We equip and maintain robots that take small round parts out of machines and set them down elsewhere. We need a pneumatic three-finger parallel gripper that centres those parts.

1. Volume is 2,000 a year. We aim to pay no more than 110 euros each.
2. It carries parts of up to 0.5 kg, gripped from outside or inside. At 5 bar, friction alone (coefficient 0.15) must hold the weight three times over.
3. Each jaw travels 3 mm, all three together.
4. At 5 bar each jaw gives 42 N closing and 47 N opening, measured 20 mm above the face that carries the finger.
5. Air is filtered, 2 to 6 bar, from our 5/2 valves through two M5 fittings. It must still move at 2 bar.
6. It runs at up to 120 cycles a minute, with a stroke in under 0.1 s and five million cycles between overhauls.
7. Without fingers and fittings it stays within a 55 mm circle, jaws open, and 45 mm of height.
8. Mass is at most 160 g.
9. Our adapter plates have a 26 mm h7 spigot, 1.7 mm high, and a 3 mm pin on a 34 mm circle, 30° from a screw. Three M4 screws on that circle, 120° apart, are driven from the gripper's side on some plates and from behind on others.
10. Our fingers fit over a 6 mm wide jaw and have a 2 mm cross key, 1.8 mm high, midway between two M3 screws 8 mm apart. With the jaws closed, the inner screw is 10 mm from the centre.
11. Our 4 mm round C-slot switches must report open and closed.
12. It works indoors in dry air, 5 to 60 °C.
13. Our fitters change all seals with ordinary hand tools.
14. The maker should be a general precision firm with machining, sheet metal, moulding and assembly, and regular suppliers of castings, profiles, heat treatment, coatings and standard parts.

The designer's answer:

**What the grip asks of the air**

At 0.5 kg the weight is 4.9 N. Three jaws at 42 N with friction of 0.15 hold 18.9 N, against 14.7 N for three times the weight, so the jaw force covers the payload. The harder case is the jaw itself: the grip acts 20 mm above its top, and that lever presses the jaw against its guide and costs force. The jaws open with up to 55 N each at 5 bar, and at 6 bar with 55 × 6/5 = 66 N. I size guides and hooks for that.

**A 25 mm bore, entered through the spigot recess**

The adapter's spigot fixes a 26 mm recess in the base, and the M4 holes stand just outside it. A piston fitted from below can therefore be little more than 25 mm across. A 25 mm bore gives 491 mm² × 0.5 MPa = 245 N upward. An 8 mm rod leaves 220 N downward.

A 20 mm bore would save mass. It gives only 132 N on the rod side, and with the same losses about 26 N a jaw, so it fails.

The cylinder is bored straight into the body, without a liner. Beside the switch grooves the cylinder's wall is thinnest at the cap's seat, 1.75 mm. The hoop stress there at 6 bar is 0.6 × 12.75 / 1.75 = 4.4 MPa.

**Turning lift into three equal strokes**

One way is three bell-cranks between piston and jaws. They need three levers and three pivot pins, and their rounded ends bear on a line. The other is a cam with three inclined hooks, each running in a T-groove in its jaw. That is one piece for all three jaws, bearing on flat faces, and it pushes and pulls. The hooks win on price and on wear.

The hooks lean 36° from the centreline. A piston stroke of 4.25 mm gives 4.25 × tan 36° = 3.09 mm, less 0.05 mm of play: 3.04 mm at the jaw. At 40° a jaw would close with only 39 N at the open end, 3 N short of the need. A steeper hook gives more force but runs toward the inner M3 hole of the finger. In a jaw 12 mm high, groove and tap drill would meet at 36°. So the jaw is 13 mm high, which leaves a wall of 0.5 mm between them.

Without friction a jaw would open with (245 − 30) / (3 × tan 36°) = 99 N, taking 30 N for seal drag. Friction at hook and guide takes nearly half. I estimate 54 to 55 N opening, and closing 49 N at the closed end but 44 N at the open end. These are still to be tested.

The 44 N is the weakest point. With friction of 0.12, a hook pulled down with (220 − 30) / 3 = 63 N draws its jaw in with 63 / tan (36° + 6.8°) = 68 N. A grip F, 33 mm above the jaw's sole, costs 0.8 F of friction at the guide, less 11 N because the hook's own pull steadies the jaw. So F = (68 + 11) / 1.8 = 44 N.

At 6 bar each hook lifts with 98 N. Its pushing face carries 98 / sin 36° = 167 N, at the open end on about 11 mm², or 15 MPa. Closing, the two ledges behind the head carry about 17 MPa at the open end.

**Jaws that slide in the body itself**

Steel liners in the slots would add pieces and grinding. Instead the hardened, ground jaws run directly in hard-anodised aluminium. With the jaw open, about 10.5 mm of its 14 mm length is still guided. The moment is 66 N × 30.5 mm = 2.0 N m, which puts about 290 N on each end of the guide and a peak near 28 MPa on the shoulders. Whether the greased hard coat carries this for five million cycles isn't shown. A life test must settle it, and if the coat wears through, the slots need liners after all.

The jaws are 16MnCr5, milled soft, case-hardened below the finger threads, ground, tumbled and blackened. Ramps of 0.15 mm at the ends of sole and shoulders keep hard edges off the coat.

**Cam above the wall, piston below it**

A dividing wall from 18.1 to 25.3 mm above the base separates cylinder and cam. The cam is wider than the rod hole and so is the piston, so they meet at a joint: an M4 bolt from below.

The cam and its rod are one piece of 16MnCr5, turned, milled, hardened, ground and nickel-plated. The rod runs on two lands of 2.1 mm with the lip seal between them. It guides the piston, so the piston needs no wear band.

Tightened to 1.4 N m, the bolt pulls with about 1,750 N, against 265 N of air at 6 bar. The rod's end then presses on the piston with 175 to 200 MPa, depending on thread friction. That leaves 6061 too little reserve, so the piston is 7075-T6.

Small raised lands, 11 mm across, stop the piston at both ends. Outside them 396 mm² stays open to the air, so 2 bar starts the piston with 79 N against the 30 N of drag.

**A body cut from grooved bar**

The switch grooves are 4.2 mm rounds behind 3.4 mm necks, over the full height. Milling such undercuts in 2,000 bodies costs time on each one. An extruded 6061 section brings them along for one die, and the price aim settles it. Die casting would also form them, but casting alloys take a poor hard coat, and here the coat is the bearing.

The cap is turned 6061. The cover is 1 mm stainless sheet, laser-cut, because this volume does not pay for a punching die.

**Bought parts, air and switches**

Bought are the nitrile O-rings and rod seal, the retaining ring, screws, label, port plugs and a split magnet ring in the piston. The two M5 ports lie 40° apart, so both hoses leave on one side. The lower port feeds the room under the piston. The upper one sits at the height of the wall, and a 2 mm riser leads its air down to the cylinder's ceiling.

For a stroke in 0.1 s the piston averages 43 mm/s, which asks for about 12 m/s in the 1.5 mm drillings. The gripper has no cables of its own.

**Hooking the jaws in, and getting them out**

The rod seal goes in first, then the cam from above, held 8.2 mm above its place. The jaws slide in one by one until each stops on its hook. Pressing the cam down draws all three home. The cover follows. Piston, bolt, cap and retaining ring go in from below. The bores step from 26 to 25.5 to 25 mm, so the piston's and the cap's seals pass the edges ahead of them without being squeezed.

Service runs in reverse with circlip pliers, a 3 mm hex key, a cross-head screwdriver and a seal pick. The threadlocker is a grade that a key undoes.

**Check against the brief**

1. Price: not costed. Quotes must be added up against the 110 euros before release. The extruded body, bare guides, single cam and laser-cut cover serve it.
2. Payload: to be tested with the jaw forces. On the estimates, the weakest point holds 3 × 44 × 0.15 = 19.8 N, or 4 times the weight.
3. Travel: 3.04 mm at nominal sizes, with only 0.04 mm in reserve for tolerances, so not yet shown. That is about 0.05 mm of piston stroke. If the tolerances and coats of body, cap and piston add up to more, the stroke must grow.
4. Force: to be tested. I estimate at least 54 N opening and 44 N closing, against 47 N and 42 N.
5. Air: M5 ports met. Moving at 2 bar is calculated, to be tested.
6. Rate, stroke time and life: to be tested.
7. Size: met, 49.4 mm over the open jaws' corners (limit 55 mm) and 41.6 mm high (limit 45 mm).
8. Mass: met, 145 g of the 160 g allowed.
9. Adapter: met for spigot and screws, with a recess 1.8 mm deep, through holes between the jaws and M4 threads under them. The one pin hole is 30° from both, but to opposite sides. Which side each plate has its pin on must be asked of the buyer. If some plates don't suit this hole, the base needs a second one, 60° from the first.
10. Fingers: met, with a 5.94 mm jaw, a key slot 2 mm wide and deep, and M3 threads 8 mm apart, the inner one 10 mm from the centre.
11. Switches: to be tested. I estimate 3.1 mT at a hot switch with the weakest magnet, and some switches need 2.8 mT.
12. Environment: met for dry, clean air; 5 to 60 °C is well within nitrile's range of about −30 to 100 °C. The slots have no wipers, so dust would reach the cam.
13. Service: met for the O-rings. Folding a new rod seal into its closed groove by hand is to be tested.
14. Maker: met. The pieces need machining and sheet metal work, with profile, heat treatment and coatings from suppliers.

Two more weak spots remain. There is no spring or lock, so the grip goes when the air does. Wherever a dropped part could do harm, the manual calls for a double pilot-operated check valve in the two hoses, close to the gripper, to trap the air if the supply fails. It must still open at 2 bar and have a bleed to empty the cylinder for service. How long it holds a part is to be tested, and it comes on top of the gripper's price. Guide play of 0.035 mm also lets the finger move about 0.1 mm at the grip; how closely the parts must be centred is a question for the buyer.

design.py (build123d, millimetres) builds the pieces and their assembly, and ends with product, the parts list, where each made piece names the folder of its shop programs. Its other words: bodies: what moves as one, the first standing still; joins: how the copies of a body hold; joints: a tree, each at 0 in the pose drawn; loose: taken away before the rest moves; flexible: thin and springy; stops: copies that meet at the end of a range; loops: pins that close a linkage; order: each copy with the way it comes from, and how far; show: about six seconds of the product at work; along: threaded on before the wire is fixed; part_of: the larger machine; carries: the load of its use; yearly: how many are made in a year; spec: the ratings, loads, sizes and flows of such a product; aside: pushed off its place meanwhile; drives: what moves each axis; tools: tool points with their payload.

FILE: design.py
"""Three-jaw pneumatic centric gripper: bore 25, stroke 3 a jaw, double-acting, 2 to 6 bar.

The piston lifts a cam with three inclined hooks, which push the jaws open and pull them shut.
"""

from math import cos, pi, radians, sin, tan

from build123d import *


# Body
BODY_D = 42
BODY_H = 38.6
RIM_W = 2
RIM_ANGLE = 30
EDGE = 0.3
SMALL_EDGE = 0.2
JAW_ANGLES = (60, 180, 300)
MOUNT_ANGLES = (0, 120, 240)
FRONT_ANGLE = MOUNT_ANGLES[2]

# Mounting: M4 cap screws (ISO 4762) from the top, or M4 screws from below
MOUNT_CIRCLE = 34
MOUNT_HOLE_D = 4.5
MOUNT_SEAT_W = 8
MOUNT_SEAT_DEPTH = 10
BASE_THREAD = 4  # under the jaws
BASE_THREAD_DEPTH = 7
PILOT_D = 26  # H8 once coated, centres the gripper on an adapter's h7 spigot
PILOT_DEPTH = 1.8  # down to the retaining ring; also the edge margin of DIN 472
PILOT_ALLOWANCE = 0.04  # for the hard coat, which takes 0.025
PILOT_CUT_D = PILOT_D + PILOT_ALLOWANCE
DOWEL_D = 3  # H7, for an ISO 2338 pin
DOWEL_DEPTH = 3
DOWEL_ANGLE = 90
DOWEL_PILOT_D = 2.8
DOWEL_PILOT_DEPTH = 3.6

# Grooves for 4 mm C-slot cylinder switches
SENSOR_SPREAD = 25
SENSOR_ANGLES = (FRONT_ANGLE - SENSOR_SPREAD, FRONT_ANGLE + SENSOR_SPREAD)
SENSOR_R = 16.6
SENSOR_D = 4.2
SENSOR_NECK = 3.4
SENSOR_FLARE_R = 19.6
SENSOR_FLARE = 25

# Cylinder
BORE_D = 25  # H7
BORE_TOP = 18.1
LEAD_ANGLE = 20  # lead-ins of the sliding seals and of the jaws
# The bores step down so that each seal is first squeezed on a cone of its own: the cap's seal (25.9 across) passes
# the pilot and the ring's groove, the piston's (25.4) the cap's seat and the opening airway too
CAP_SEAT_D = 25.5
CAP_SEAT_TOP = 8
CAP_CONE_Z = 3.7  # leads the cap's seal in, and stops the cap 0.2 past its place so that the ring goes in
CAP_CONE_ANGLE = 30
RING_GROOVE_D = 27.2  # DIN 472, 26 x 1.2
RING_GROOVE_W = 1.3
RING_Z = PILOT_DEPTH
ROD_HOLE_D = 8  # H7
ROD_SEAL_D = 11
ROD_SEAL_GROOVE_W = 2.5
ROD_SEAL_GROOVE_Z = 20.4  # leaves a bearing land of 2.1 on each side
CHAMBER_D = 13
CHAMBER_FLOOR = 25.3
HOOK_POCKET_R = 13  # centre of the pocket's round end

# Ports: M5 x 0.8 with a flat face for the fitting's gasket
PORT_SPREAD = 20
CLOSE_PORT = (-PORT_SPREAD, 22)  # angle, height
OPEN_PORT = (PORT_SPREAD, 7)
PORT_THREAD = 5
PORT_THREAD_DEPTH = 5
PORT_FACE_D = 10
PORT_FACE_R = 20.2
AIRWAY_D = 1.5
RISER_D = 2  # from the cylinder's ceiling up to the closing airway
RISER_R = 10.5
RISER_TOP = 23
AIRWAY_ENDS = {CLOSE_PORT: RISER_R, OPEN_PORT: BORE_D / 2 - 0.5}  # the radius that each drilling reaches

# Jaw guides
SLOT_FLOOR = 28.6
SLOT_NECK_W = 6
SLOT_W = 12.2
SLOT_H = 5
SLOT_RELIEF = 0.5
LIP_CHAMFER = 0.7  # clears the unground root of the jaw's neck by 0.2
SLOT_END_R = 6.8  # the flange way is full width from here outward
SLOT_END_FILLET = 5.5
GUIDE_PLAY = 0.06  # as cut; the slot's hard coat leaves 0.035

# Jaw
JAW_R = 7  # inner end, closed
JAW_L = 14
JAW_H = 13  # lifts the inner finger thread clear of the hook's groove
JAW_FLANGE_W = 12
JAW_FLANGE_H = SLOT_H - GUIDE_PLAY
JAW_NECK_W = SLOT_NECK_W - GUIDE_PLAY
JAW_ROOT = 0.6
JAW_UNGROUND = 0.4  # flanks and shoulders are ground to this near their corner, well within the lips' chamfers
JAW_SOLE_EDGE = 0.5
JAW_RAMP = 0.15  # sole and shoulders fall away at both ends, so that no hard edge scrapes the guide
KEY_SLOT_W = 2
KEY_SLOT_DEPTH = 2
FINGER_THREAD = 3
FINGER_THREAD_DEPTH = 5
FINGER_PITCH = 8
FINGER_HOLES = [((JAW_L + side * FINGER_PITCH) / 2, 0) for side in (-1, 1)]

# Wedge hooks and their grooves in the jaws
WEDGE = 36  # from the centreline
GROOVE_FOOT = 6.3  # from the jaw's inner end to the pushing face, at the sole
GROOVE_W = 7.5
GROOVE_T = 2.6  # wide enough for a grinding wheel
GROOVE_MOUTH_W = 3.2
HOOK_PLAY = 0.06  # as ground; the cam's nickel leaves 0.04
HOOK_W = 5.6
HOOK_T = GROOVE_T - HOOK_PLAY
HOOK_WEB_W = 2.6  # has more play in the groove's mouth than the hook in the slot's neck, so it never stubs
HOOK_UNDERCUT = 3  # room for the jaw's lips
HOOK_NOSE = 15  # taper that leads the hook into its groove, from the centreline
PICKUP_LIFT = 8.2  # with the cam this far above its place, give or take 0.9, a jaw slides onto the hook's nose
PICKUP_OUT = 5  # and stops this far short of its place, its lips under the hook's ledges
PISTON_STROKE = 4.25  # 3 at each jaw once the hook's play is taken up
JAW_STROKE = PISTON_STROKE * tan(radians(WEDGE))

# Cam with rod
ROD_PLAY = 0.07  # as ground; the rod's nickel and the guide's hard coat leave 0.025
ROD_D = ROD_HOLE_D - ROD_PLAY
ROD_END_Z = 12
ROD_L = 13.6
ROD_RELIEF_D = 7.4  # run-out for the grinding wheel
ROD_RELIEF_W = 1
CAM_D = 25.8
CAM_H = 7.4
CAM_TOP_D = CAM_D - 2 * CAM_H * tan(radians(HOOK_NOSE))
CAM_FILLET = 6
HOOK_ANGLES = [a - JAW_ANGLES[0] for a in JAW_ANGLES]
BOLT_THREAD = 4
BOLT_THREAD_DEPTH = 6.5
HOOK_FOOT = (JAW_R + GROOVE_FOOT, SLOT_FLOOR - ROD_END_Z)  # the groove's pushing face, seen from the cam

# Piston
PISTON_Z = 7  # closed
PISTON_PLAY = 0.25  # the rod guides the piston; cocked, it is 0.06 off centre and only its seal touches the bore
PISTON_D = BORE_D - PISTON_PLAY
PISTON_H = 6.5
PISTON_STOP_D = 11  # small, so that 2 bar lifts the piston off its stop
PISTON_STOP_TOP = BORE_TOP - PISTON_STROKE - PISTON_Z
ROD_SEAT_Z = ROD_END_Z - PISTON_Z
MAGNET_GROOVE_Z = 0.8
MAGNET_GROOVE_W = 1.7
PISTON_GROOVE_D = 21.4  # squeezes the seal by 10%, for little drag
PISTON_GROOVE_Z = 3.3
PISTON_GROOVE_W = 2.4
BOLT_HOLE_D = 4.3
BOLT_SEAT_D = 7.5
BOLT_SEAT_DEPTH = 2.2
BOLT_SEAL_SEAT_D = 6.4
BOLT_SEAL_SEAT_DEPTH = 0.8

# Retaining ring, DIN 472 26 x 1.2, as it sits in its groove
RING_T = 1.2
RING_BACK_W = 2.8
RING_TIP_W = 1.6
RING_GAP = 8
RING_LUG_D = 3.6
RING_LUG_R = 11.6
RING_LUG_ANGLE = 22
RING_HOLE_D = 2

# Cap
CAP_Z = RING_Z + RING_T
CAP_PLAY = 0.1
CAP_D = CAP_SEAT_D - CAP_PLAY
CAP_H = 3.2
CAP_FLANGE_D = PILOT_D - CAP_PLAY
CAP_FLANGE_H = 0.6  # air and piston keep it on the ring
CAP_GROOVE_D = 23.9  # squeezes the seal by 20%
CAP_GROOVE_Z = 1.3
CAP_GROOVE_W = 1.3
CAP_HUB_D = 16
CAP_HUB_H = 1
CAP_STOP_D = PISTON_STOP_D
CAP_STOP_BORE = 8  # takes the head of the piston bolt
CAP_STOP_DEPTH = 2.2
CAP_STOP_TOP = PISTON_Z - CAP_Z

# Cover
COVER_D = 23
COVER_T = 1
COVER_Z = BODY_H - COVER_T
COVER_PLAY = 0.2
COVER_SEAT_D = COVER_D + COVER_PLAY
NOTCH_W = 6.3
NOTCH_R = 5.8
NOTCH_FILLET = 0.3
SCREW_CIRCLE = 17
COVER_HOLE_D = 2.4
COVER_THREAD = 2
COVER_THREAD_DEPTH = 3.7

# Bought parts
SCREW_L = 4
SCREW_HEAD_D = 4
SCREW_HEAD_H = 0.6
CROSS_L = 2.3
CROSS_W = 0.55
CROSS_DEPTH = 1.1
CROSS_TURN = 30
BOLT_L = 8
BOLT_HEAD_D = 7  # ISO 4762 M4
BOLT_HEAD_H = 4
BOLT_KEY = 3
BOLT_KEY_DEPTH = 2.2
BOLT_EDGE = 0.4
PISTON_SEAL = (21, 2)  # bore, cord
CAP_SEAL = (23.5, 1)
BOLT_SEAL = (4, 1)
ROD_SEAL_H = 2.2
ROD_SEAL_LIP = 0.2  # how far each lip stands past its seat
MAGNET_D = 24.5
MAGNET_BORE = 15
MAGNET_H = 1.5
MAGNET_SPLIT = 0.5
PLUG_FLANGE_D = 8
PLUG_FLANGE_T = 0.6
PLUG_COLLAR_D = 6
PLUG_COLLAR_H = 0.5
PLUG_L = 3.5
PLUG_LEAD = 0.5
PLUG_HOLLOW_D = 3
LABEL_W = 11.5
LABEL_H = 25
LABEL_T = 0.1
LABEL_Z = 0.7
LABEL_CORNER = 0.5

PITCH = {2: 0.4, 3: 0.5, 4: 0.7, 5: 0.8}  # ISO metric coarse
DRILL_POINT = 140
UP = (Align.CENTER, Align.CENTER, Align.MIN)
DOWN = (Align.CENTER, Align.CENTER, Align.MAX)
OUTWARD = (Align.MIN, Align.CENTER)


def polar(r, angle, z=0):
    return (r * cos(radians(angle)), r * sin(radians(angle)), z)


def lead_length(step, angle=LEAD_ANGLE):
    return step / tan(radians(angle))


def point_length(d):
    return d / 2 / tan(radians(DRILL_POINT / 2))


def tap_drill(thread):
    return thread - PITCH[thread]


def drilled_depth(thread, depth):
    """Full diameter of the tap drill: 1.5 pitches and a little under the thread."""
    return depth + 1.5 * PITCH[thread] + 0.1


def port_plane(angle, z):
    """On a port's face, z pointing out of the body."""
    return Plane(polar(PORT_FACE_R, angle, z), x_dir=(0, 0, 1), z_dir=polar(1, angle))


def wedge_plane(x, z):
    """On a hook's pushing face: z is its outward normal, x runs down the slope."""
    return Plane((x, 0, z), x_dir=(sin(radians(WEDGE)), 0, -cos(radians(WEDGE))), z_dir=(cos(radians(WEDGE)), 0, sin(radians(WEDGE))))


def drilled_hole(d, depth, mouth=0):
    """What a drill takes out below z = 0, with its point and a chamfered mouth."""
    with BuildPart(mode=Mode.PRIVATE) as hole:
        Cylinder(d / 2, depth, align=DOWN)
        with Locations((0, 0, -depth)):
            Cone(0, d / 2, point_length(d), align=DOWN)
        if mouth:
            Cone(d / 2, d / 2 + mouth, mouth, align=DOWN)
    return hole.part


def tapped_hole(thread, depth):
    """A blind tapped hole below z = 0."""
    core = drilled_hole(tap_drill(thread), drilled_depth(thread, depth))
    with BuildPart(mode=Mode.PRIVATE) as hole:
        add(core)
        Cylinder(thread / 2, depth, align=DOWN)
        Cone(thread / 2, thread / 2 + SMALL_EDGE, SMALL_EDGE, align=DOWN)
    return hole.part


def body_section():
    """The extruded section: a round with the two switch grooves."""
    flare = BODY_D / 2 - SENSOR_FLARE_R
    mouth = SENSOR_NECK / 2 + flare * tan(radians(SENSOR_FLARE))
    with BuildSketch(mode=Mode.PRIVATE) as groove:
        with Locations((SENSOR_R, 0)):
            Circle(SENSOR_D / 2)
            Rectangle(SENSOR_FLARE_R - SENSOR_R, SENSOR_NECK, align=OUTWARD)
        Polygon((SENSOR_FLARE_R, -SENSOR_NECK / 2), (BODY_D / 2, -mouth), (BODY_D / 2, mouth), (SENSOR_FLARE_R, SENSOR_NECK / 2), align=None)
    with BuildSketch(mode=Mode.PRIVATE) as section:
        Circle(BODY_D / 2)
        with Locations(*[Rot(Z=a) for a in SENSOR_ANGLES]):
            add(groove.sketch, mode=Mode.SUBTRACT)
    return section.sketch


def jaw_guide():
    """The room of one T-slot along +x, with the pocket in which its hook sinks."""
    ceiling = SLOT_FLOOR + SLOT_H
    with BuildPart(mode=Mode.PRIVATE) as guide:
        # Neck, and the relief in the floor
        with BuildSketch(Plane.XY.offset(SLOT_FLOOR - SLOT_RELIEF)):
            Rectangle(BODY_D, SLOT_NECK_W, align=OUTWARD)
        extrude(amount=BODY_H)
        # Flange way
        with BuildSketch(Plane.XY.offset(SLOT_FLOOR)):
            with Locations((SLOT_END_R - SLOT_END_FILLET, 0)):
                RectangleRounded(BODY_D, SLOT_W, SLOT_END_FILLET, align=OUTWARD)
        extrude(amount=SLOT_H)
        # Chamfers under the lips, which clear the roots of the jaw's neck
        with BuildSketch(Plane.YZ):
            with Locations((0, ceiling)):
                Trapezoid(SLOT_NECK_W + 2 * LIP_CHAMFER, LIP_CHAMFER, 45, align=(Align.CENTER, Align.MIN))
        extrude(amount=BODY_D)
        # Hook pocket
        with BuildSketch(Plane.XY.offset(CHAMBER_FLOOR)):
            Rectangle(HOOK_POCKET_R, SLOT_NECK_W, align=OUTWARD)
            with Locations((HOOK_POCKET_R, 0)):
                Circle(SLOT_NECK_W / 2)
        extrude(amount=SLOT_FLOOR - CHAMBER_FLOOR)
    return guide.part


def screw_seat():
    """The room of one mounting screw on +x: open seat and through hole."""
    with BuildPart(mode=Mode.PRIVATE) as seat:
        with BuildSketch(Plane.XY.offset(BODY_H)):
            with Locations(((MOUNT_CIRCLE - MOUNT_SEAT_W) / 2, 0)):
                SlotOverall(BODY_D / 2, MOUNT_SEAT_W, align=OUTWARD)
        extrude(amount=-MOUNT_SEAT_DEPTH)
        with BuildSketch(Plane.XY.offset(BODY_H - EDGE)):
            with Locations(((MOUNT_CIRCLE - MOUNT_SEAT_W) / 2, 0)):
                SlotOverall(BODY_D / 2, MOUNT_SEAT_W, align=OUTWARD)
        extrude(amount=EDGE, taper=-45)
        with Locations((MOUNT_CIRCLE / 2, 0)):
            Cylinder(MOUNT_HOLE_D / 2, BODY_H, align=UP)
            Cone(MOUNT_HOLE_D / 2 + SMALL_EDGE, MOUNT_HOLE_D / 2, SMALL_EDGE, align=UP)
        with Locations((MOUNT_CIRCLE / 2, 0, BODY_H - MOUNT_SEAT_DEPTH)):
            Cone(MOUNT_HOLE_D / 2, MOUNT_HOLE_D / 2 + SMALL_EDGE, SMALL_EDGE, align=DOWN)
    return seat.part


def make_body():
    r = BODY_D / 2
    section, guide, seat = body_section(), jaw_guide(), screw_seat()
    with BuildPart() as body:
        extrude(section, amount=BODY_H)
        # Rim and base edge
        with BuildSketch(Plane.XZ):
            Polygon((r, BODY_H), (r - RIM_W, BODY_H), (r, BODY_H - RIM_W * tan(radians(RIM_ANGLE))), align=None)
            Polygon((r, 0), (r, EDGE), (r - EDGE, 0), align=None)
        revolve(axis=Axis.Z, mode=Mode.SUBTRACT)
        # Cover recess; under it the cam chamber, rod guide, cylinder, cap seat and pilot
        with BuildSketch(Plane.XZ):
            Polygon(
                (0, 0), (PILOT_CUT_D / 2 + EDGE, 0), (PILOT_CUT_D / 2, EDGE), (PILOT_CUT_D / 2, CAP_CONE_Z),
                (CAP_SEAT_D / 2, CAP_CONE_Z + lead_length((PILOT_CUT_D - CAP_SEAT_D) / 2, CAP_CONE_ANGLE)), (CAP_SEAT_D / 2, CAP_SEAT_TOP),
                (BORE_D / 2, CAP_SEAT_TOP + lead_length((CAP_SEAT_D - BORE_D) / 2)), (BORE_D / 2, BORE_TOP),
                (ROD_HOLE_D / 2 + SMALL_EDGE, BORE_TOP), (ROD_HOLE_D / 2, BORE_TOP + SMALL_EDGE),
                (ROD_HOLE_D / 2, CHAMBER_FLOOR - EDGE), (ROD_HOLE_D / 2 + EDGE, CHAMBER_FLOOR),
                (CHAMBER_D / 2, CHAMBER_FLOOR), (CHAMBER_D / 2, COVER_Z), (COVER_SEAT_D / 2, COVER_Z),
                (COVER_SEAT_D / 2, BODY_H - SMALL_EDGE), (COVER_SEAT_D / 2 + SMALL_EDGE, BODY_H), (0, BODY_H), align=None)
        revolve(axis=Axis.Z, mode=Mode.SUBTRACT)
        # Grooves for the retaining ring and the rod seal
        with Locations((0, 0, RING_Z)):
            Cylinder(RING_GROOVE_D / 2, RING_GROOVE_W, align=UP, mode=Mode.SUBTRACT)
        with Locations((0, 0, ROD_SEAL_GROOVE_Z)):
            Cylinder(ROD_SEAL_D / 2, ROD_SEAL_GROOVE_W, align=UP, mode=Mode.SUBTRACT)
        # Jaw guides, mounting seats and the switch grooves' top edges
        with Locations(*[Rot(Z=a) for a in JAW_ANGLES]):
            add(guide, mode=Mode.SUBTRACT)
        with Locations(*[Rot(Z=a) for a in MOUNT_ANGLES]):
            add(seat, mode=Mode.SUBTRACT)
        with Locations(*[polar(SENSOR_R, a, BODY_H) for a in SENSOR_ANGLES]):
            Cone(SENSOR_D / 2 - SMALL_EDGE, SENSOR_D / 2 + SMALL_EDGE, 2 * SMALL_EDGE, align=DOWN, mode=Mode.SUBTRACT)
        # Cover screws
        with Locations(*[polar(SCREW_CIRCLE / 2, a, COVER_Z) for a in MOUNT_ANGLES]):
            add(tapped_hole(COVER_THREAD, COVER_THREAD_DEPTH), mode=Mode.SUBTRACT)
        # Base threads and dowel hole
        with Locations(*[Location(polar(MOUNT_CIRCLE / 2, a), (180, 0, 0)) for a in JAW_ANGLES]):
            add(tapped_hole(BASE_THREAD, BASE_THREAD_DEPTH), mode=Mode.SUBTRACT)
        with Locations(Location(polar(MOUNT_CIRCLE / 2, DOWEL_ANGLE), (180, 0, 0))):
            add(drilled_hole(DOWEL_D, DOWEL_DEPTH, SMALL_EDGE), mode=Mode.SUBTRACT)
            add(drilled_hole(DOWEL_PILOT_D, DOWEL_PILOT_DEPTH), mode=Mode.SUBTRACT)
        # Ports and their airways
        for port, end_r in AIRWAY_ENDS.items():
            with Locations(port_plane(*port)):
                Cylinder(PORT_FACE_D / 2, r - PORT_FACE_R + 1, align=UP, mode=Mode.SUBTRACT)
                add(tapped_hole(PORT_THREAD, PORT_THREAD_DEPTH), mode=Mode.SUBTRACT)
                add(drilled_hole(AIRWAY_D, PORT_FACE_R - end_r), mode=Mode.SUBTRACT)
        with Locations(Location(polar(RISER_R, CLOSE_PORT[0], BORE_TOP), (180, 0, 0))):
            add(drilled_hole(RISER_D, RISER_TOP - BORE_TOP), mode=Mode.SUBTRACT)
    return body.part


def make_jaw():
    """Origin: the middle of the sole's inner edge; +x points outward."""
    with BuildPart() as jaw:
        # T-section
        with BuildSketch(Plane.YZ) as section:
            Rectangle(JAW_FLANGE_W, JAW_FLANGE_H, align=(Align.CENTER, Align.MIN))
            chamfer(section.vertices().group_by(Axis.Y)[-1], EDGE)
            chamfer(section.vertices().group_by(Axis.Y)[0], JAW_SOLE_EDGE)
            Rectangle(JAW_NECK_W, JAW_H, align=(Align.CENTER, Align.MIN))
            fillet(section.vertices().sort_by_distance((0, JAW_FLANGE_H))[:2], JAW_ROOT)
        extrude(amount=JAW_L)
        # Ramps at both ends of the sole and of the shoulders
        ramp = lead_length(JAW_RAMP)
        with BuildSketch(Plane.XZ):
            Polygon((0, 0), (ramp, 0), (0, JAW_RAMP), align=None)
            Polygon((JAW_L, 0), (JAW_L, JAW_RAMP), (JAW_L - ramp, 0), align=None)
        extrude(amount=JAW_FLANGE_W, both=True, mode=Mode.SUBTRACT)
        for side in (-1, 1):
            with BuildSketch(Plane.XZ.offset(side * (JAW_NECK_W / 2 + JAW_ROOT))):
                with Locations((0, JAW_FLANGE_H)):
                    Polygon((0, 0), (0, -JAW_RAMP), (ramp, 0), align=None)
                    Polygon((JAW_L, 0), (JAW_L - ramp, 0), (JAW_L, -JAW_RAMP), align=None)
            extrude(amount=side * JAW_FLANGE_W, mode=Mode.SUBTRACT)
        # Key slot for the finger
        with Locations((JAW_L / 2, 0, JAW_H)):
            Box(KEY_SLOT_W, JAW_FLANGE_W, KEY_SLOT_DEPTH, align=DOWN, mode=Mode.SUBTRACT)
        # Broken edges: the upright ones of flange and neck, then those round the pads
        for width, edge, z in ((JAW_FLANGE_W, EDGE, 0), (JAW_NECK_W, SMALL_EDGE, JAW_FLANGE_H + JAW_ROOT)):
            with BuildSketch(Plane.XY.offset(z)):
                with Locations((JAW_L / 2, 0)):
                    with GridLocations(JAW_L, width, 2, 2):
                        RegularPolygon(edge, 4)
            extrude(amount=JAW_H, mode=Mode.SUBTRACT)
        chamfer(jaw.edges().group_by(Axis.Z)[-1], SMALL_EDGE)
        # Threads for the finger
        with Locations(*[(x, y, JAW_H) for x, y in FINGER_HOLES]):
            add(tapped_hole(FINGER_THREAD, FINGER_THREAD_DEPTH), mode=Mode.SUBTRACT)
        # Inclined T-groove for the hook
        with Locations(wedge_plane(GROOVE_FOOT, 0)):
            Box(2 * JAW_L, GROOVE_W, GROOVE_T, align=DOWN, mode=Mode.SUBTRACT)
            Box(2 * JAW_L, GROOVE_MOUTH_W, GROOVE_FOOT, align=DOWN, mode=Mode.SUBTRACT)
    return jaw.part


def make_cam():
    """Origin: the rod's end; one hook points along +x."""
    with BuildPart() as cam:
        # Three arms with tapered noses
        with BuildSketch(Plane.XY.offset(ROD_L)) as star:
            with PolarLocations(0, len(HOOK_ANGLES)):
                Rectangle(CAM_D, HOOK_W, align=OUTWARD)
            fillet(star.vertices().sort_by_distance((0, 0, 0))[:3], CAM_FILLET)
        extrude(amount=CAM_H)
        with Locations((0, 0, ROD_L)):
            Cone(CAM_D / 2, CAM_TOP_D / 2, CAM_H, align=UP, mode=Mode.INTERSECT)
        # Each arm's pushing face, and the undercuts whose ledges pull
        for angle in HOOK_ANGLES:
            with Locations(Rot(Z=angle) * wedge_plane(*HOOK_FOOT).offset(-HOOK_PLAY / 2).location):
                Box(CAM_D, 2 * HOOK_W, CAM_H, align=UP, mode=Mode.SUBTRACT)
                with Locations(*[(0, side * (HOOK_WEB_W + HOOK_UNDERCUT) / 2, -HOOK_T) for side in (-1, 1)]):
                    Box(CAM_D, HOOK_UNDERCUT, HOOK_UNDERCUT, align=DOWN, mode=Mode.SUBTRACT)
        # Rod with its lead-in and relief
        with BuildSketch(Plane.XZ):
            Polygon(
                (0, 0), (ROD_D / 2 - EDGE, 0), (ROD_D / 2, lead_length(EDGE)), (ROD_D / 2, ROD_L - ROD_RELIEF_W),
                (ROD_RELIEF_D / 2, ROD_L - ROD_RELIEF_W), (ROD_RELIEF_D / 2, ROD_L), (0, ROD_L), align=None)
        revolve(axis=Axis.Z)
        with Locations(Rot(X=180)):
            add(tapped_hole(BOLT_THREAD, BOLT_THREAD_DEPTH), mode=Mode.SUBTRACT)
    return cam.part


def make_piston():
    """Origin: the middle of the underside."""
    with BuildPart() as piston:
        Cylinder(PISTON_D / 2, PISTON_H, align=UP)
        chamfer(piston.edges().filter_by(GeomType.CIRCLE), EDGE)
        Cylinder(PISTON_STOP_D / 2, PISTON_STOP_TOP, align=UP)
        # Grooves for the magnet and the seal
        with BuildSketch(Plane.XZ):
            with Locations((MAGNET_BORE / 2, MAGNET_GROOVE_Z)):
                Rectangle(PISTON_D, MAGNET_GROOVE_W, align=Align.MIN)
            with Locations((PISTON_GROOVE_D / 2, PISTON_GROOVE_Z)):
                Rectangle(PISTON_D, PISTON_GROOVE_W, align=Align.MIN)
        revolve(axis=Axis.Z, mode=Mode.SUBTRACT)
        # Bolt seat, seal seat and the rod's register
        with BuildSketch(Plane.XZ):
            Polygon(
                (0, 0), (BOLT_SEAT_D / 2 + EDGE, 0), (BOLT_SEAT_D / 2, EDGE), (BOLT_SEAT_D / 2, BOLT_SEAT_DEPTH),
                (BOLT_HOLE_D / 2, BOLT_SEAT_DEPTH), (BOLT_HOLE_D / 2, ROD_SEAT_Z - BOLT_SEAL_SEAT_DEPTH),
                (BOLT_SEAL_SEAT_D / 2, ROD_SEAT_Z - BOLT_SEAL_SEAT_DEPTH), (BOLT_SEAL_SEAT_D / 2, ROD_SEAT_Z),
                (ROD_HOLE_D / 2, ROD_SEAT_Z), (ROD_HOLE_D / 2, PISTON_STOP_TOP - EDGE),
                (ROD_HOLE_D / 2 + EDGE, PISTON_STOP_TOP), (0, PISTON_STOP_TOP), align=None)
        revolve(axis=Axis.Z, mode=Mode.SUBTRACT)
    return piston.part


def make_cap():
    """Origin: the middle of the face that bears on the retaining ring."""
    with BuildPart() as cap:
        # Flange, and the spigot that carries the seal
        with BuildSketch(Plane.XZ):
            Polygon(
                (0, 0), (CAP_FLANGE_D / 2, 0), (CAP_FLANGE_D / 2, CAP_FLANGE_H),
                (CAP_D / 2, CAP_FLANGE_H + lead_length((CAP_FLANGE_D - CAP_D) / 2, CAP_CONE_ANGLE)), (CAP_D / 2, CAP_H), (0, CAP_H), align=None)
        revolve(axis=Axis.Z)
        rims = cap.edges().filter_by(GeomType.CIRCLE).sort_by(Axis.Z)
        chamfer([rims[0], rims[-1]], SMALL_EDGE)
        # Hub to grip it by
        Cylinder(CAP_HUB_D / 2, CAP_HUB_H, align=DOWN)
        chamfer(cap.edges().filter_by(GeomType.CIRCLE).sort_by(Axis.Z)[0], EDGE)
        # Land on which the piston stops, hollow for the bolt's head
        Cylinder(CAP_STOP_D / 2, CAP_STOP_TOP, align=UP)
        with Locations((0, 0, CAP_STOP_TOP)):
            Cylinder(CAP_STOP_BORE / 2, CAP_STOP_DEPTH, align=DOWN, mode=Mode.SUBTRACT)
        # Seal groove
        with BuildSketch(Plane.XZ):
            with Locations((CAP_GROOVE_D / 2, CAP_GROOVE_Z)):
                Rectangle(CAP_D, CAP_GROOVE_W, align=Align.MIN)
        revolve(axis=Axis.Z, mode=Mode.SUBTRACT)
    return cap.part


def make_cover():
    with BuildPart() as cover:
        with BuildSketch():
            Circle(COVER_D / 2)
            with PolarLocations(NOTCH_R, len(JAW_ANGLES), JAW_ANGLES[0]):
                RectangleRounded(COVER_D, NOTCH_W, NOTCH_FILLET, align=OUTWARD, mode=Mode.SUBTRACT)
            with PolarLocations(SCREW_CIRCLE / 2, len(MOUNT_ANGLES), MOUNT_ANGLES[0]):
                Circle(COVER_HOLE_D / 2, mode=Mode.SUBTRACT)
        extrude(amount=COVER_T)
    return cover.part


def make_cover_screw():
    with BuildPart() as screw:
        Cylinder(SCREW_HEAD_D / 2, SCREW_HEAD_H, align=UP)
        fillet(screw.edges().filter_by(GeomType.CIRCLE).sort_by(Axis.Z)[-1], 2 * SMALL_EDGE)
        Cylinder(COVER_THREAD / 2, SCREW_L, align=DOWN)
        chamfer(screw.edges().filter_by(GeomType.CIRCLE).sort_by(Axis.Z)[0], SMALL_EDGE)
        # Cross recess
        for wing in (Plane.XZ, Plane.YZ):
            with BuildSketch(wing):
                Polygon((-CROSS_L / 2, SCREW_HEAD_H), (-CROSS_W / 2, SCREW_HEAD_H - CROSS_DEPTH), (CROSS_W / 2, SCREW_HEAD_H - CROSS_DEPTH), (CROSS_L / 2, SCREW_HEAD_H), align=None)
            extrude(amount=CROSS_W / 2, both=True, mode=Mode.SUBTRACT)
        with Locations((0, 0, SCREW_HEAD_H)):
            Cone(CROSS_W / 3, CROSS_L / 3, CROSS_DEPTH, align=DOWN, mode=Mode.SUBTRACT)
    return screw.part


def make_piston_bolt():
    with BuildPart() as bolt:
        Cylinder(BOLT_HEAD_D / 2, BOLT_HEAD_H, align=UP)
        Cylinder(BOLT_THREAD / 2, BOLT_L, align=DOWN)
        ends = bolt.edges().filter_by(GeomType.CIRCLE).sort_by(Axis.Z)
        chamfer([ends[0], ends[-1]], BOLT_EDGE)
        with BuildSketch(Plane.XY.offset(BOLT_HEAD_H)):
            RegularPolygon(BOLT_KEY / 2, 6, major_radius=False)
        extrude(amount=-BOLT_KEY_DEPTH, mode=Mode.SUBTRACT)
    return bolt.part


def make_o_ring(bore, cord):
    """The bore is that of the ring as fitted: stretched to its groove, where it has one."""
    with BuildPart() as ring:
        Torus((bore + cord) / 2, cord / 2)
    return ring.part


def make_rod_seal():
    """A U-ring with its heel on z = 0 and its lips toward -z."""
    inner, outer = ROD_HOLE_D / 2, ROD_SEAL_D / 2
    with BuildPart() as seal:
        with BuildSketch(Plane.XZ):
            Polygon(
                (inner, 0), (inner - ROD_SEAL_LIP, EDGE - ROD_SEAL_H), (inner + EDGE, -ROD_SEAL_H), ((inner + outer) / 2, -ROD_SEAL_H / 2),
                (outer - EDGE, -ROD_SEAL_H), (outer + ROD_SEAL_LIP, EDGE - ROD_SEAL_H), (outer, 0), align=None)
        revolve(axis=Axis.Z)
    return seal.part


def make_magnet():
    """A split ring of rubber-bonded ferrite, magnetised along its axis."""
    with BuildPart() as magnet:
        with BuildSketch():
            Circle(MAGNET_D / 2)
            Circle(MAGNET_BORE / 2, mode=Mode.SUBTRACT)
            Rectangle(MAGNET_D, MAGNET_SPLIT, align=OUTWARD, mode=Mode.SUBTRACT)
        extrude(amount=MAGNET_H)
    return magnet.part


def make_retaining_ring():
    with BuildPart() as ring:
        with BuildSketch():
            Circle(RING_GROOVE_D / 2)
            with Locations(((RING_BACK_W - RING_TIP_W) / 2, 0)):
                Circle((RING_GROOVE_D - RING_BACK_W - RING_TIP_W) / 2, mode=Mode.SUBTRACT)
            Rectangle(RING_GROOVE_D, RING_GAP, align=OUTWARD, mode=Mode.SUBTRACT)
            with Locations(*[polar(RING_LUG_R, side * RING_LUG_ANGLE) for side in (-1, 1)]):
                Circle(RING_LUG_D / 2)
                Circle(RING_HOLE_D / 2, mode=Mode.SUBTRACT)
        extrude(amount=RING_T)
    return ring.part


def make_port_plug():
    """A hollow shipping plug. Its collar bears on z = 0 and leaves a gap for a fingernail under the flange."""
    with BuildPart() as plug:
        with Locations((0, 0, PLUG_COLLAR_H)):
            Cylinder(PLUG_FLANGE_D / 2, PLUG_FLANGE_T, align=UP)
        fillet(plug.edges().filter_by(GeomType.CIRCLE), SMALL_EDGE)
        Cylinder(PLUG_COLLAR_D / 2, PLUG_COLLAR_H, align=UP)
        # The soft stem wedges in the crests of the port's thread; like the thread it is drawn at the major diameter
        Cylinder(PORT_THREAD / 2, PLUG_L, align=DOWN)
        chamfer(plug.edges().filter_by(GeomType.CIRCLE).sort_by(Axis.Z)[0], PLUG_LEAD)
        with Locations((0, 0, PLUG_COLLAR_H + PLUG_FLANGE_T)):
            CounterSinkHole(PLUG_HOLLOW_D / 2, PLUG_HOLLOW_D / 2 + EDGE, PLUG_L, counter_sink_angle=90)
    return plug.part


def make_label():
    """The blank label as it lies on the body, facing +x."""
    with BuildPart() as label:
        with BuildSketch():
            Circle(BODY_D / 2 + LABEL_T)
            Circle(BODY_D / 2, mode=Mode.SUBTRACT)
        extrude(amount=LABEL_H)
        with BuildSketch(Plane.YZ):
            RectangleRounded(BODY_D * sin(LABEL_W / BODY_D), LABEL_H, LABEL_CORNER, align=(Align.CENTER, Align.MIN))
        extrude(amount=BODY_D, mode=Mode.INTERSECT)
    return label.part


if __name__ == "__main__":
    jaw, cover_screw, port_plug = make_jaw(), make_cover_screw(), make_port_plug()
    assembly = Compound(children=[
        Location() * make_body(),  # Body-1
        *[Location(polar(JAW_R, a, SLOT_FLOOR), a) * jaw for a in JAW_ANGLES],  # Jaw
        Location((0, 0, ROD_END_Z), JAW_ANGLES[0]) * make_cam(),  # Cam-1
        Location((0, 0, PISTON_Z)) * make_piston(),  # Piston-1
        Location((0, 0, CAP_Z)) * make_cap(),  # Cap-1
        Location((0, 0, COVER_Z)) * make_cover(),  # Cover-1
        *[Location(polar(SCREW_CIRCLE / 2, a, BODY_H), a + CROSS_TURN) * cover_screw for a in MOUNT_ANGLES],  # Cover screw
        Location((0, 0, PISTON_Z + BOLT_SEAT_DEPTH), (180, 0, 0)) * make_piston_bolt(),  # Piston bolt-1
        Location((0, 0, ROD_END_Z - BOLT_SEAL_SEAT_DEPTH / 2)) * make_o_ring(*BOLT_SEAL),  # Bolt seal-1
        Location((0, 0, PISTON_Z + PISTON_GROOVE_Z + PISTON_GROOVE_W / 2)) * make_o_ring(PISTON_GROOVE_D, PISTON_SEAL[1]),  # Piston seal-1
        Location((0, 0, PISTON_Z + MAGNET_GROOVE_Z + (MAGNET_GROOVE_W - MAGNET_H) / 2)) * make_magnet(),  # Magnet ring-1
        Location((0, 0, ROD_SEAL_GROOVE_Z + ROD_SEAL_GROOVE_W)) * make_rod_seal(),  # Rod seal-1
        Location((0, 0, CAP_Z + CAP_GROOVE_Z + CAP_GROOVE_W / 2)) * make_o_ring(CAP_GROOVE_D, CAP_SEAL[1]),  # Cap seal-1
        Location((0, 0, RING_Z)) * make_retaining_ring(),  # Retaining ring-1
        *[port_plane(*port).location * port_plug for port in (CLOSE_PORT, OPEN_PORT)],  # Port plug
        Location((0, 0, LABEL_Z), FRONT_ANGLE) * make_label(),  # Label-1
    ])

# Air: an outside 5/2 valve feeds the two ports. The lower one opens the jaws, the upper one closes them.
# The gripper has no electrics of its own; the switches for its grooves are sold apart.
# At 5 bar the piston gives 245 N to open and 220 N to close. Less 30 N for the seals, with friction of 0.12 at the
# greased hooks and guides and the grip 20 above the jaws, a jaw opens with 54 to 55 N and closes with 44 to 49 N.
RATED_BAR = 5
MOST_BAR = 6
CLOSING_AREA = pi / 4 * (BORE_D**2 - ROD_D**2)
RATED_NEWTONS, PEAK_NEWTONS = (int(CLOSING_AREA * bar / 10) for bar in (RATED_BAR, MOST_BAR))
CLOSING_GRIP, OPENING_GRIP = 42, 55  # N a jaw, at the rated pressure: closing as promised, opening at its strongest
GRIP_Z = SLOT_FLOOR + JAW_H + 20  # where the user's fingers hold the work
PAYLOAD_KG = 0.5
JAWS = list(enumerate(JAW_ANGLES, 1))
PORTS = list(enumerate((CLOSE_PORT, OPEN_PORT), 1))
HOOK_Z = SLOT_FLOOR + SLOT_H / 2
HOOK_R = JAW_R + GROOVE_FOOT - SLOT_H / 2 * tan(radians(WEDGE)) - GROOVE_T / 2 / cos(radians(WEDGE))
PLUG_PULL = 2 * PLUG_L
FROM_ABOVE, FROM_BELOW = [0, 0, 1], [0, 0, -1]

product = {
    "name": "Three-jaw pneumatic centric gripper, bore 25",
    "yearly": 2000,
    "pieces": {
        "Body": {"folder": "body", "material": "aluminium 6061-T6", "finish": "anodised aluminium"},
        "Jaw": {"folder": "jaw", "material": "case-hardening steel 16MnCr5", "finish": "blackened steel"},
        "Cam": {"folder": "cam", "material": "case-hardening steel 16MnCr5", "finish": "nickel"},
        # The tightened rod presses on its seat in the piston with 200 MPa, too much for 6061.
        "Piston": {"folder": "piston", "material": "aluminium 7075-T6", "finish": "anodised aluminium"},
        "Cap": {"folder": "cap", "material": "aluminium 6061-T6", "finish": "anodised aluminium"},
        "Cover": {"folder": "cover", "material": "stainless steel 304", "finish": "polished stainless steel"},
        "Cover screw": {"bought": "thin-head cross-recess machine screw M2x4, A2", "material": "stainless steel 304", "finish": "polished stainless steel",
                        "threads": [{"male": True, "d": COVER_THREAD, "pitch": PITCH[COVER_THREAD], "from": [0, 0, 0], "to": [0, 0, -SCREW_L]}]},
        "Piston bolt": {"bought": f"ISO4762 M{BOLT_THREAD}x{BOLT_L}"},
        "Bolt seal": {"bought": "ORING {}x{}".format(*BOLT_SEAL), "material": "rubber NBR", "finish": "black rubber"},
        "Piston seal": {"bought": "ORING {}x{}".format(*PISTON_SEAL), "material": "rubber NBR", "finish": "black rubber"},
        "Cap seal": {"bought": "ORING {}x{}".format(*CAP_SEAL), "material": "rubber NBR", "finish": "black rubber"},
        "Rod seal": {"bought": "pneumatic U-ring rod seal 8 x 11 x 2.2, NBR", "material": "rubber NBR", "finish": "black rubber"},
        "Magnet ring": {"bought": f"anisotropic rubber-bonded ferrite piston magnet ring {MAGNET_D} x {MAGNET_BORE} x {MAGNET_H}, split", "material": "rubber NBR", "finish": "dark brown rubber", "grams": 1.6},
        "Retaining ring": {"bought": "internal retaining ring (circlip) DIN 472 26 x 1.2", "material": "spring steel", "finish": "blackened steel", "flexible": True},
        "Port plug": {"bought": "push-in protective plug for an M5 port, LDPE", "material": "LDPE", "finish": "#d8d5c6 plastic"},
        "Label": {"bought": "blank self-adhesive polyester label 11.5 x 25, matt silver", "material": "PET", "finish": "#c4c4c0 plastic", "flexible": True},
    },
    "bodies": {
        "housing": ["Body-1"],
        "piston": ["Piston-1", "Cam-1", "Piston bolt-1", "Bolt seal-1", "Piston seal-1", "Magnet ring-1"],
        **{f"jaw {n}": [f"Jaw-{n}"] for n, _ in JAWS},
        **{f"plug {n}": [f"Port plug-{n}"] for n, _ in PORTS},
    },
    # The glue on the piston bolt (1.4 N m) and the cover screws (0.2 N m) is a medium threadlocker, which a key undoes.
    "joins": [["Label-1", "Body-1", "glue"], ["Piston bolt-1", "Cam-1", "glue"], *[[f"Cover screw-{n}", "Body-1", "glue"] for n, _ in JAWS]],
    "joints": [
        {"name": "piston", "type": "slide", "on": "housing", "moves": "piston", "at": [0, 0, BORE_TOP], "axis": [0, 0, 1], "range": [0, PISTON_STROKE]},
        *[{"name": f"jaw {n}", "type": "slide", "on": "housing", "moves": f"jaw {n}", "at": polar(JAW_R + JAW_L / 2, a, HOOK_Z), "axis": polar(1, a), "range": [0, JAW_STROKE]} for n, a in JAWS],
        # The shipping plugs stick by friction, and are pulled and laid aside before the air is connected.
        *[{"name": f"plug {n}", "type": "slide", "on": "housing", "moves": f"plug {n}", "at": polar(PORT_FACE_R, a, z), "axis": polar(1, a), "range": [0, PLUG_PULL], "loose": True} for n, (a, z) in PORTS],
    ],
    "loops": [{"between": [f"jaw {n}", "piston"], "type": "slot", "at": polar(HOOK_R, a, HOOK_Z), "axis": polar(1, a + 90),
               "along": polar(-sin(radians(WEDGE)), a, cos(radians(WEDGE)))} for n, a in JAWS],
    "stops": [
        {"joint": "piston", "at": 0, "between": ["Piston-1", "Cap-1"]},
        {"joint": "piston", "at": PISTON_STROKE, "between": ["Piston-1", "Body-1"]},
    ],
    # The ratings are those of the weaker, closing stroke; the opening one gives 245 and 295 N
    "drives": [{"joint": "piston", "by": ["Body-1", "Piston-1"], "rated": RATED_NEWTONS, "peak": PEAK_NEWTONS, "speed": 130, "brake": False}],
    "tools": [{"on": "Jaw-1", "at": [0, 0, GRIP_Z], "payload_kg": PAYLOAD_KG}],
    "carries": [{"on": [f"Jaw-{n}" for n, _ in JAWS], "newtons": 10 * PAYLOAD_KG}],
    "order": [
        {"put": ["Body-1"]},
        # Lithium grease, NLGI 2, goes on the jaw guides, hooks, rod, bore and seals.
        {"put": ["Rod seal-1"], "from": FROM_BELOW, "travel": 30},
        # The cam goes in first and waits at PICKUP_LIFT, held by the rod seal and clocked by the slots' necks. The jaws slide in
        # one by one, each until it stops on its hook's nose. Pressed down, the cam then draws all three the rest of their way.
        {"put": ["Cam-1"], "from": FROM_ABOVE, "travel": 30},
        *[{"put": [f"Jaw-{n}"], "from": polar(1, a), "travel": 20,
           "aside": {"Cam-1": [0, 0, PICKUP_LIFT], **{f"Jaw-{k}": polar(PICKUP_OUT, b) for k, b in JAWS[:n - 1]}}} for n, a in JAWS],
        {"put": ["Cover-1"], "from": FROM_ABOVE, "travel": 10},
        {"put": ["Cover screw-1", "Cover screw-2", "Cover screw-3"], "from": FROM_ABOVE, "travel": 10},
        {"group": "piston", "steps": [
            {"put": ["Piston-1"]},
            {"put": ["Magnet ring-1"], "from": FROM_BELOW, "travel": 10},
            {"put": ["Piston seal-1"], "from": FROM_ABOVE, "travel": 10},
            {"put": ["Bolt seal-1"], "from": FROM_ABOVE, "travel": 10},
        ]},
        {"put": ["@piston"], "from": FROM_BELOW, "travel": 25},
        {"put": ["Piston bolt-1"], "from": FROM_BELOW, "travel": 25},
        {"group": "cap", "steps": [{"put": ["Cap-1"]}, {"put": ["Cap seal-1"], "from": FROM_ABOVE, "travel": 10}]},
        {"put": ["@cap"], "from": FROM_BELOW, "travel": 15},
        {"put": ["Retaining ring-1"], "from": FROM_BELOW, "travel": 10},
        {"put": ["Label-1"], "from": polar(1, FRONT_ANGLE), "travel": 10},
        *[{"put": [f"Port plug-{n}"], "from": polar(1, a), "travel": 10} for n, (a, _) in PORTS],
    ],
    "show": [
        {"move": {f"plug {n}": PLUG_PULL for n, _ in PORTS}, "seconds": 0.8},
        *[{"move": {"piston": end}, "seconds": seconds} for seconds in (1.2, 0.8, 0.5) for end in (PISTON_STROKE, 0)],
    ],
    "part_of": "handling robot",
    "spec": {
        "size": [BODY_D, BODY_D, SLOT_FLOOR + JAW_H],
        "grams": 145,
        "mates": [["Body-1", f"M{PORT_THREAD}"], ["Body-1", f"M{BASE_THREAD}"], ["Body-1", f"PCD {MOUNT_CIRCLE}"], ["Body-1", f"pilot {PILOT_D} H8"], ["Jaw-1", f"M{FINGER_THREAD}"]],
        "work": [{"drive": "piston", "by": "fluid", "out": f"jaw {n}", "travel": 3, "newtons": CLOSING_GRIP, "rated": RATED_NEWTONS} for n, _ in JAWS],
        "loads": [{"in": "Body-1", "bar": MOST_BAR}, *[{"on": f"Jaw-{n}", "newtons": OPENING_GRIP * MOST_BAR / RATED_BAR, "way": polar(-1, a), "at": polar(JAW_R + JAW_L / 2, a, GRIP_Z)} for n, a in JAWS]],
        "flows": [
            {"of": "air", "bar": MOST_BAR, "open": {"plug 2": PLUG_PULL}, "in": polar(PORT_FACE_R - PORT_THREAD_DEPTH, *OPEN_PORT), "out": polar(RISER_R, OPEN_PORT[0], (CAP_Z + CAP_H + PISTON_Z) / 2), "bore": 1},
            {"of": "air", "bar": MOST_BAR, "open": {"plug 1": PLUG_PULL}, "in": polar(PORT_FACE_R - PORT_THREAD_DEPTH, *CLOSE_PORT), "out": polar(RISER_R, CLOSE_PORT[0], BORE_TOP - PISTON_STROKE / 2), "bore": 1},
        ],
    },
}
